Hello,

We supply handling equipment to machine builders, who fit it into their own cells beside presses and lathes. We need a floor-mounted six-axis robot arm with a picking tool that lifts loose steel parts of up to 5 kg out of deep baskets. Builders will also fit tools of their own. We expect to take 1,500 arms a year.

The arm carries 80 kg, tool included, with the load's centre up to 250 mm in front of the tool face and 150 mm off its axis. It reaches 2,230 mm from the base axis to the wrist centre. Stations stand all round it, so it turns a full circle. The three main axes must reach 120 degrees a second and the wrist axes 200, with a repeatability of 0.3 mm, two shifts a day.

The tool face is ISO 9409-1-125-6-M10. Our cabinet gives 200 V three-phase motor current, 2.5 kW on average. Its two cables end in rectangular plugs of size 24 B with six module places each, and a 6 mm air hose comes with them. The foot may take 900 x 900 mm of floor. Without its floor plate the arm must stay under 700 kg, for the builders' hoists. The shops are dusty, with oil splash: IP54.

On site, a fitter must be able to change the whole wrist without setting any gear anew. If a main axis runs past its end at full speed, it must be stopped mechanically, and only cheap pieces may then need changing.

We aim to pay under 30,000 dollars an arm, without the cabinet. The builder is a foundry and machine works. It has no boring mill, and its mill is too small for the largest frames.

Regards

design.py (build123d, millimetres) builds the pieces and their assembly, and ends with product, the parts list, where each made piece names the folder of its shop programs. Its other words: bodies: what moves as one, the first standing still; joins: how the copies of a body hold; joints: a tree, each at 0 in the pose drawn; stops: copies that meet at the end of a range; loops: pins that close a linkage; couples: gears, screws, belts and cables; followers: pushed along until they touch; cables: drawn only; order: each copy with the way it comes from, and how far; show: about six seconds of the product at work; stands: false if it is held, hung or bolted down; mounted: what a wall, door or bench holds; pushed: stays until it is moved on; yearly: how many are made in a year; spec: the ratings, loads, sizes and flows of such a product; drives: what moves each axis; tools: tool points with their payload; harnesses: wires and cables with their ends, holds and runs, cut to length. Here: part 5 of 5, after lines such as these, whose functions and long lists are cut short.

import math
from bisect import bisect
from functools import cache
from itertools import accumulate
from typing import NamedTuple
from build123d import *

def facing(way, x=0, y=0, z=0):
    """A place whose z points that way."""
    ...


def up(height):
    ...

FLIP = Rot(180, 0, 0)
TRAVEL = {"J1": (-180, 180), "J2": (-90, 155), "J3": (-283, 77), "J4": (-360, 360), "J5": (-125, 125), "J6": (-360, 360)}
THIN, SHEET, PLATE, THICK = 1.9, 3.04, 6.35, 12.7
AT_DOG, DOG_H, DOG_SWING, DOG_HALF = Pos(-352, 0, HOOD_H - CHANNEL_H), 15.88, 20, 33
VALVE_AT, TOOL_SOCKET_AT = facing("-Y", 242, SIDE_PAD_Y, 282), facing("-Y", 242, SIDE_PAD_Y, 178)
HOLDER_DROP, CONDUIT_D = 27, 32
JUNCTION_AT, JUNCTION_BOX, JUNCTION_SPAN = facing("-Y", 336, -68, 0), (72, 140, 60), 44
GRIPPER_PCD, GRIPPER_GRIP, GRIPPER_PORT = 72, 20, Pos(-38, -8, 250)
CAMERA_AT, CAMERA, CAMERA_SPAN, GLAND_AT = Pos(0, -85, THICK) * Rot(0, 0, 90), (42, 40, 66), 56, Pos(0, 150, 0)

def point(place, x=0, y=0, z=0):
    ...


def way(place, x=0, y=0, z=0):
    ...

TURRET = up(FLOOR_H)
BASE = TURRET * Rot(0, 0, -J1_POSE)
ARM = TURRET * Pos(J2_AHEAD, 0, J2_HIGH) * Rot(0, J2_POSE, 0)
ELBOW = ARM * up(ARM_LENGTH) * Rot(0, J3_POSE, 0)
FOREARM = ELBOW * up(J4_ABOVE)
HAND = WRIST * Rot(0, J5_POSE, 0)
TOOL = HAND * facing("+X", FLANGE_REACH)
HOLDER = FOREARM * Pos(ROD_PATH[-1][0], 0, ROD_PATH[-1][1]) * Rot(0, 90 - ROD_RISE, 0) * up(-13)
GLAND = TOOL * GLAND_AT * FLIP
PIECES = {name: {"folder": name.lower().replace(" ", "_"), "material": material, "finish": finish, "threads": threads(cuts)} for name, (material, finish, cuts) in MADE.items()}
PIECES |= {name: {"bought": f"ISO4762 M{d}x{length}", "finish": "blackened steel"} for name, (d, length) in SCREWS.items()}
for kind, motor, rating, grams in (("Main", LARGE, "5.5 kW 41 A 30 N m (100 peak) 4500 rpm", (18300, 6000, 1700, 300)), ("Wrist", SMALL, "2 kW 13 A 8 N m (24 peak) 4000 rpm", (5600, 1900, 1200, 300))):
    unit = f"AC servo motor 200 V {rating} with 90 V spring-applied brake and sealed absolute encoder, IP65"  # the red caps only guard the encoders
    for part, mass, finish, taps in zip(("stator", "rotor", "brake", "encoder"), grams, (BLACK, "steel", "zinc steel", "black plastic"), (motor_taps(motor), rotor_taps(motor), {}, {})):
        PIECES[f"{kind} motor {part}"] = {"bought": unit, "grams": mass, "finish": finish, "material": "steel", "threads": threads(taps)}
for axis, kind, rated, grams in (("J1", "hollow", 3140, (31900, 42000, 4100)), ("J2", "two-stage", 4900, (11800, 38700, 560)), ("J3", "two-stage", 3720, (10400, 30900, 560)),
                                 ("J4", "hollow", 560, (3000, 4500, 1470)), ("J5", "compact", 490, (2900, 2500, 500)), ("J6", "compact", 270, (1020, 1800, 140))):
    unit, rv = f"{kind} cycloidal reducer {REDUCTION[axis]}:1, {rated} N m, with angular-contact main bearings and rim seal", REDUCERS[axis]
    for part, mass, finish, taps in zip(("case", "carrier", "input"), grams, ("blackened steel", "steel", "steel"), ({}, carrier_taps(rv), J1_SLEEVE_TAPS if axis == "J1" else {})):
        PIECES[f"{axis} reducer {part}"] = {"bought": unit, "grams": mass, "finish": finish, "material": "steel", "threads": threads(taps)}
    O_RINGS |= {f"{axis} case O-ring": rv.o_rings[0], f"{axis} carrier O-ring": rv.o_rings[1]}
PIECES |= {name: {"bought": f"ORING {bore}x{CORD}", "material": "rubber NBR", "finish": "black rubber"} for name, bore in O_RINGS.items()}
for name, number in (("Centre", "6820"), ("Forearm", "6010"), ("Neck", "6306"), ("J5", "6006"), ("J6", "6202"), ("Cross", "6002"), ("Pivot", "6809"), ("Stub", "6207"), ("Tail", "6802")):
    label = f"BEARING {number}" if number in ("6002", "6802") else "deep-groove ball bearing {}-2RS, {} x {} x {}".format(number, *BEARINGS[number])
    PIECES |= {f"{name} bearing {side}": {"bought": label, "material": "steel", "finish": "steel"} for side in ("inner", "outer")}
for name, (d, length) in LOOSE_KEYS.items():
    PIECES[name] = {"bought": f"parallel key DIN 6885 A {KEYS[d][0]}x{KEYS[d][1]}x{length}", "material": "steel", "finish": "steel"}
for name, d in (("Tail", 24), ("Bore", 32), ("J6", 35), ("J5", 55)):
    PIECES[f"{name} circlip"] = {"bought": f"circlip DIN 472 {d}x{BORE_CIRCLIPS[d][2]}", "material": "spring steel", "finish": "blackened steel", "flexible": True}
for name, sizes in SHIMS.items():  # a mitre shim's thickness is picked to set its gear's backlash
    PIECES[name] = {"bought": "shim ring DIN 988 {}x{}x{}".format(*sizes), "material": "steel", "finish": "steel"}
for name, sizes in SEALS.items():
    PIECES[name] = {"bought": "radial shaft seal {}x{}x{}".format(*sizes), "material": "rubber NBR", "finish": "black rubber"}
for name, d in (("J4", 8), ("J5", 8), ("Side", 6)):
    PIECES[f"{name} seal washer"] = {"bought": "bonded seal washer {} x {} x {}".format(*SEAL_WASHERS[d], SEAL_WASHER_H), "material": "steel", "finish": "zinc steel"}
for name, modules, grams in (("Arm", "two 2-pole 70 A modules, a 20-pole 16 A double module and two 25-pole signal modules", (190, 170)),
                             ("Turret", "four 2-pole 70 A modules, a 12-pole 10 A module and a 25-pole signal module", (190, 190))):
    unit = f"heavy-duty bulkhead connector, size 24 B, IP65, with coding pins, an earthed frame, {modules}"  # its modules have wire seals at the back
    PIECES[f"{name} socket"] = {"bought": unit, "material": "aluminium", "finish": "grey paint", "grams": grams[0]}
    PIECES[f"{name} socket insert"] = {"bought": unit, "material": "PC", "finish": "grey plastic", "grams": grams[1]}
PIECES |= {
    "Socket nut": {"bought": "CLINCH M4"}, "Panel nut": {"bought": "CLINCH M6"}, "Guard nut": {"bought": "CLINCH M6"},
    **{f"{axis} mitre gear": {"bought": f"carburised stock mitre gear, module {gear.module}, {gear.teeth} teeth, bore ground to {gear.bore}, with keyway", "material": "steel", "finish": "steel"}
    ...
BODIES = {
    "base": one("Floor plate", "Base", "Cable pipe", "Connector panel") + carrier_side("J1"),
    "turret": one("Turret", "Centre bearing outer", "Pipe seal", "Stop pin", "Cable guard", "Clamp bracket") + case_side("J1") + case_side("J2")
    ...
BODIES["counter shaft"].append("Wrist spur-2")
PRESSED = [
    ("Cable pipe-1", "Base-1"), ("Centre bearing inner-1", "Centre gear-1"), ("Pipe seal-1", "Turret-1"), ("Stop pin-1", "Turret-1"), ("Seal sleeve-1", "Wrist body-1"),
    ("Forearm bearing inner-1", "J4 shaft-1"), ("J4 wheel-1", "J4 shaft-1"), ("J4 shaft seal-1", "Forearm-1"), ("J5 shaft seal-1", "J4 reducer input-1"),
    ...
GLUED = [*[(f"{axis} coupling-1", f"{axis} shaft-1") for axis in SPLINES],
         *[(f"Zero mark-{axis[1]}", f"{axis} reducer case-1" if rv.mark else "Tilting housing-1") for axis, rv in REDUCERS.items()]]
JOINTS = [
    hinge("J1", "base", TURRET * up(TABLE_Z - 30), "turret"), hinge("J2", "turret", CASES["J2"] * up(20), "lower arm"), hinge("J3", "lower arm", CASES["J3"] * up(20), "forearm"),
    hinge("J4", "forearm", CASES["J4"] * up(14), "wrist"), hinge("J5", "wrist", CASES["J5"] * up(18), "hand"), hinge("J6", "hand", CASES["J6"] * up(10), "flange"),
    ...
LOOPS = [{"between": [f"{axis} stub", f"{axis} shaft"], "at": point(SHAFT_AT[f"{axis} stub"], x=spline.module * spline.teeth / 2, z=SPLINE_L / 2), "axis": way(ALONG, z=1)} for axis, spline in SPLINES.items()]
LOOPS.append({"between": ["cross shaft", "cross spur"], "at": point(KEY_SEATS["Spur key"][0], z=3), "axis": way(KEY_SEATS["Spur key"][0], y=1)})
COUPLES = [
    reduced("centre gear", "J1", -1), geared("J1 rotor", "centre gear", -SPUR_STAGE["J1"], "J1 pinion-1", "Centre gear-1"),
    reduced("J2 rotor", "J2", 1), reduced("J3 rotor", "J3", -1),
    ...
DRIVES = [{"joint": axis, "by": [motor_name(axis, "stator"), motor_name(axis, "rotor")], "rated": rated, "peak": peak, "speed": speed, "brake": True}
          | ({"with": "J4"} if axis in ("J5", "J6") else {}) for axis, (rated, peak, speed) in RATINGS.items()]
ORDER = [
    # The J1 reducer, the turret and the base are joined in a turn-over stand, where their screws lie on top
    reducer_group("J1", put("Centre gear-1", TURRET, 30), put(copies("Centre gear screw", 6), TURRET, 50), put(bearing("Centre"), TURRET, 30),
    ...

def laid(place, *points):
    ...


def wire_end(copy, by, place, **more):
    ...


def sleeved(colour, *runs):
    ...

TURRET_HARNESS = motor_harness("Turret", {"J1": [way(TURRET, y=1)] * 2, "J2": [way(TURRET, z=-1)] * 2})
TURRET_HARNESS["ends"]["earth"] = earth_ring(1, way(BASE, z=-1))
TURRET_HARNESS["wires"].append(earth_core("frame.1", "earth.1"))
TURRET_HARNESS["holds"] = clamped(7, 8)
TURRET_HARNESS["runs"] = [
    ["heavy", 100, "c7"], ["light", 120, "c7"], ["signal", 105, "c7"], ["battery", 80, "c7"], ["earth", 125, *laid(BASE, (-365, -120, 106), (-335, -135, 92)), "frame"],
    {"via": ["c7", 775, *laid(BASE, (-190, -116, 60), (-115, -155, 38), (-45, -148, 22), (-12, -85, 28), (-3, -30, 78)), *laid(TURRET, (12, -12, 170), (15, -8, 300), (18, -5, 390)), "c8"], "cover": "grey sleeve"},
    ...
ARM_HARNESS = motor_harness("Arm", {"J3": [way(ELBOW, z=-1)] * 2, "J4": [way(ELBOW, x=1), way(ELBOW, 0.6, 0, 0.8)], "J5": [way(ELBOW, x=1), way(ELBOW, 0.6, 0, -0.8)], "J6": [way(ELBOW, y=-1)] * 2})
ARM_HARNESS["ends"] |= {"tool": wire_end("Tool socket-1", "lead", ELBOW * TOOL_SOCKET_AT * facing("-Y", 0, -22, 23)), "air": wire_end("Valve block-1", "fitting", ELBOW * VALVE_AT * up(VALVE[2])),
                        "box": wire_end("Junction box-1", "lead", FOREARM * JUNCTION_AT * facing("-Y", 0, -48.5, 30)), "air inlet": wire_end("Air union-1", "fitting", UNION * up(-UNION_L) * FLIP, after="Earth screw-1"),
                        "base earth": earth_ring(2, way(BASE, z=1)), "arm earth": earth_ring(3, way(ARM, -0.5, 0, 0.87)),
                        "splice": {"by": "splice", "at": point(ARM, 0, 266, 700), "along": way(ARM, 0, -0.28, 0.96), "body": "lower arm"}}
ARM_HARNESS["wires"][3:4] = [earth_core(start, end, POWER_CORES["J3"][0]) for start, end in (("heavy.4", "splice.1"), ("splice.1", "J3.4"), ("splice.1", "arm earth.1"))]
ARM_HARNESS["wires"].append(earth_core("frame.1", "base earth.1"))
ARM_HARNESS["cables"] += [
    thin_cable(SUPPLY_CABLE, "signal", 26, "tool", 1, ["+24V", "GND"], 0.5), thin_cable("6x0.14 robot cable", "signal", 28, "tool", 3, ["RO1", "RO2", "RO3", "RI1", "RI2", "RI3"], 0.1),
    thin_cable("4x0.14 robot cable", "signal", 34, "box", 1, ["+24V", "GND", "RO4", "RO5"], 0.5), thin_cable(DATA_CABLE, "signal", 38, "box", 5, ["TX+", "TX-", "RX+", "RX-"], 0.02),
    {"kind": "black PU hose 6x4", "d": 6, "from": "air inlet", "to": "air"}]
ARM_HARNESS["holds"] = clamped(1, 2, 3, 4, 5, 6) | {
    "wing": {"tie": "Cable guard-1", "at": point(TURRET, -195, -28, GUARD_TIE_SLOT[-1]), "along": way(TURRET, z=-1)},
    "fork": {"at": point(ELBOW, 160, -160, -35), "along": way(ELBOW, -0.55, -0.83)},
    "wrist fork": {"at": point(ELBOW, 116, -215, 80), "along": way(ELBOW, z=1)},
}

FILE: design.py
ARM_HARNESS["runs"] = [
    ["heavy", 100, "c1"], ["light", 105, "c1"], ["signal", 105, "c1"], ["battery", 80, "c1"], ["air inlet", 125, "c1"], ["arm earth", 79, "splice"],
    ["frame", 300, *laid(BASE, (-330, 124, 92), (-280, 124, 116), (-228, 122, 100), (-270, 124, 78)), "base earth"],
    *sleeved(
        "grey",
        ["c1", 860, *laid(BASE, (-195, 92, 60), (-130, 150, 38), (-60, 155, 24), (-22, 85, 28), (-3, 30, 80)), *laid(TURRET, (-10, 12, 170), (-14, 8, 300), (-16, 2, 420), (-32, -4, 495)), "c2"],
        ["c2", 255, *laid(TURRET, (-182, -12, 515)), "wing"],
        ["wing", 455, *laid(TURRET, (-210, 15, 296), (-205, 130, 272), (-140, 265, 292)), "c3"],
        ["c3", 815, *laid(TURRET, (150, 295, 300), (300, 295, 360), (320, 292, 490)), "c4"],
        ["c4", 402, *laid(ARM, (0, 285, 460), (0, 278, 640)), "splice", 160, "c5"],
        ["c5", 765, *laid(ARM, (25, 225, 920), (110, 235, 905), (160, 195, 820), (150, 120, 735)), *laid(ELBOW, (205, 40, -38)), "c6"],
        ["c6", 85, "fork"],
        ["fork", 600, *laid(ELBOW, (175, -205, -100), (290, -170, -130), (355, -120, -20)), "box"]),
    *sleeved(
        "black",
        ["fork", 475, *laid(ELBOW, (105, -205, -90), (0, -195, -145), (-120, -190, -130)), "J3"],
        ["fork", 460, *laid(ELBOW, (110, -220, -85), (15, -235, -135), (-105, -262, -110)), "J3 coder"],
        ["fork", 160, *laid(ELBOW, (125, -210, 5)), "wrist fork"],
        ["wrist fork", 130, *laid(ELBOW, (102, -222, 140)), "J4"],
        ["wrist fork", 285, *laid(ELBOW, (100, -250, 150), (55, -245, 212), (10, -225, 212)), "J4 coder"],
        ["wrist fork", 270, *laid(ELBOW, (118, -212, 200), (102, -222, 274)), "J5"],
        ["wrist fork", 290, *laid(ELBOW, (105, -240, 170), (50, -230, 228)), "J5 coder"],
        ["wrist fork", 500, *laid(ELBOW, (108, -195, 220), (90, -180, 345), (50, -100, 385)), "J6"],
        ["wrist fork", 550, *laid(ELBOW, (95, -188, 220), (65, -175, 355), (-10, -110, 385)), "J6 coder"],
        ["fork", 305, *laid(ELBOW, (150, -215, -10), (200, -200, 30), (238, -145, 95)), "tool"]),
    ["wrist fork", 300, *laid(ELBOW, (150, -215, 190), (225, -200, 270)), "air"],
]
VALVE_HARNESS = {
    "name": "Valve lead",
    "ends": {"box": wire_end("Junction box-1", "lead", FOREARM * JUNCTION_AT * facing("+Y", 22, 88.5, 42)), "valve": wire_end("Valve block-1", "lead", ELBOW * VALVE_AT * facing("+Y", 50, 58, 21))},
    "cables": [{"kind": "2x0.25 cable", "from": "box", "to": "valve", "cores": [["RO4", "1", "1", "brown", 0.1], ["GND", "2", "2", "blue", 0.1]]}],
    "runs": [["box", 110, "valve"]],
}
HARNESSES = [TURRET_HARNESS, ARM_HARNESS, VALVE_HARNESS]
# The tool's loose dress: the conduit that takes the camera's lead and the gripper's air past the wrist, and the spare lead that hangs in a coil on the J3 motor.
CABLES = [
    {"d": CONDUIT_D, "finish": "black plastic", "through": [[body, place.position, way(place, z=1)] for body, place in (
        ("forearm", FOREARM * Pos(305, 0, 208) * Rot(0, 104, 0)), ("forearm", FOREARM * facing("+X", 500, 0, 180)), ("forearm", HOLDER * Pos(HOLDER_DROP, 0, 0)),
        ("forearm", FOREARM * Pos(1064, 0, 204) * Rot(0, 114, 0)), ("hand", HAND * facing("+X", 0, 0, 196)), ("flange", GLAND * up(44) * FLIP))]},
    {"d": 6, "finish": "grey plastic", "through": [["flange", place.position, way(place, z=1)] for place in (GLAND * Pos(-4, 0, 44) * FLIP, GLAND * Pos(-4, 0, -20) * FLIP, TOOL * up(THICK) * GRIPPER_PORT)]},
    {"d": 7, "finish": "black rubber", "through": [["flange", place.position, way(place, z=1)] for place in (
        GLAND * Pos(4, 0, 44) * FLIP, GLAND * Pos(4, 0, -15) * FLIP, TOOL * facing("-Y", 70, 0, 60), TOOL * CAMERA_AT * facing("+Y", 0, -CAMERA[1] / 2, 40))]},
    {"d": 7, "finish": "grey plastic", "through": [["forearm", point(FOREARM, *at), way(FOREARM, *on)] for at, on in (((336, -98, 88.5), (0, 0, 1)), ((268, -40, 196), (-0.5, 0.6, 0.6)), ((305, 0, 208), (1, 0, -0.25)))]},
    {"d": 6, "finish": "white plastic", "through": [["forearm", point(FOREARM, *at), way(FOREARM, *on)] for at, on in (((238, -127, 131), (0, 0, 1)), ((262, -58, 208), (0.5, 0.8, 0.2)), ((308, -4, 210), (1, 0.4, -0.25)))]},
    {"d": 8, "finish": "black rubber", "through": [["forearm", place.position, way(place, y=1)] for k in range(13)
                                                   for place in [ELBOW * facing("-Y", 52, -297 - 1.5 * k, -38 - 2 * k) * Rot(0, 0, 90 * k) * Pos(84 + k, 0, 0)]]},
    # The loose cloth boot round the arm's harness, from the guard down to the table
    {"d": 56, "finish": "grey plastic", "through": [["turret", point(TURRET, *at), way(TURRET, *on)] for at, on in (
        ((-112, 0, 548), (-1, 0, 0.2)), ((-196, -14, 517), (-0.5, -0.2, -1)), ((-209, -28, 395), (0, 0, -1)), ((-200, 24, 304), (0.1, 1, -0.7)))]},
]

product = {
    "name": "Six-axis industrial robot arm, 80 kg payload, 2230 mm reach",
    "yearly": 1500,
    "pieces": PIECES,
    "bodies": BODIES,
    "joins": [[a, b, "press"] for a, b in PRESSED] + [[a, b, "glue"] for a, b in GLUED]
    + [["Conduit holder-1", "Conduit rod-1", "clamp"], ["Clamp shelf-1", "Connector panel-1", "weld"]],
    "joints": JOINTS,
    "stops": [{"joint": "stop dog", "at": side * DOG_SWING, "between": ["Stop dog-1", "Base-1"]} for side in (-1, 1)],
    "followers": [{"joint": "stop dog", "between": ["Stop dog-1", "Stop pin-1"], "pushed": True}],
    "loops": LOOPS,
    "couples": COUPLES,
    "drives": DRIVES,
    "tools": [{"on": "Tool flange-1", "at": TOOL.position, "payload_kg": 80}],
    "harnesses": HARNESSES,
    "cables": CABLES,
    "order": ORDER,
    "show": [{"move": dict(zip(TRAVEL, angles)), "seconds": seconds} for *angles, seconds in (
        (0, 28, -14, 0, -11, 0, 1), (0, 22, -62, 0, 43, 0, 1), (140, 52, -84, 90, -10, 180, 1.5), (185, 74, -66, 0, -5, 90, 1.2), (0, 0, 0, 0, 0, 0, 1.8))],
    "stands": False,
    "mounted": ["Floor plate-1"],
    # 620 kg of robot, 102 kg of floor plate, and 7 kg of picking tool, valve, junction box and conduit
    "spec": {"grams": 729000, "ip": 54, "volts": 200, "watts": 2500, "mates": [["Tool flange-1", "PCD 125"]]},
}
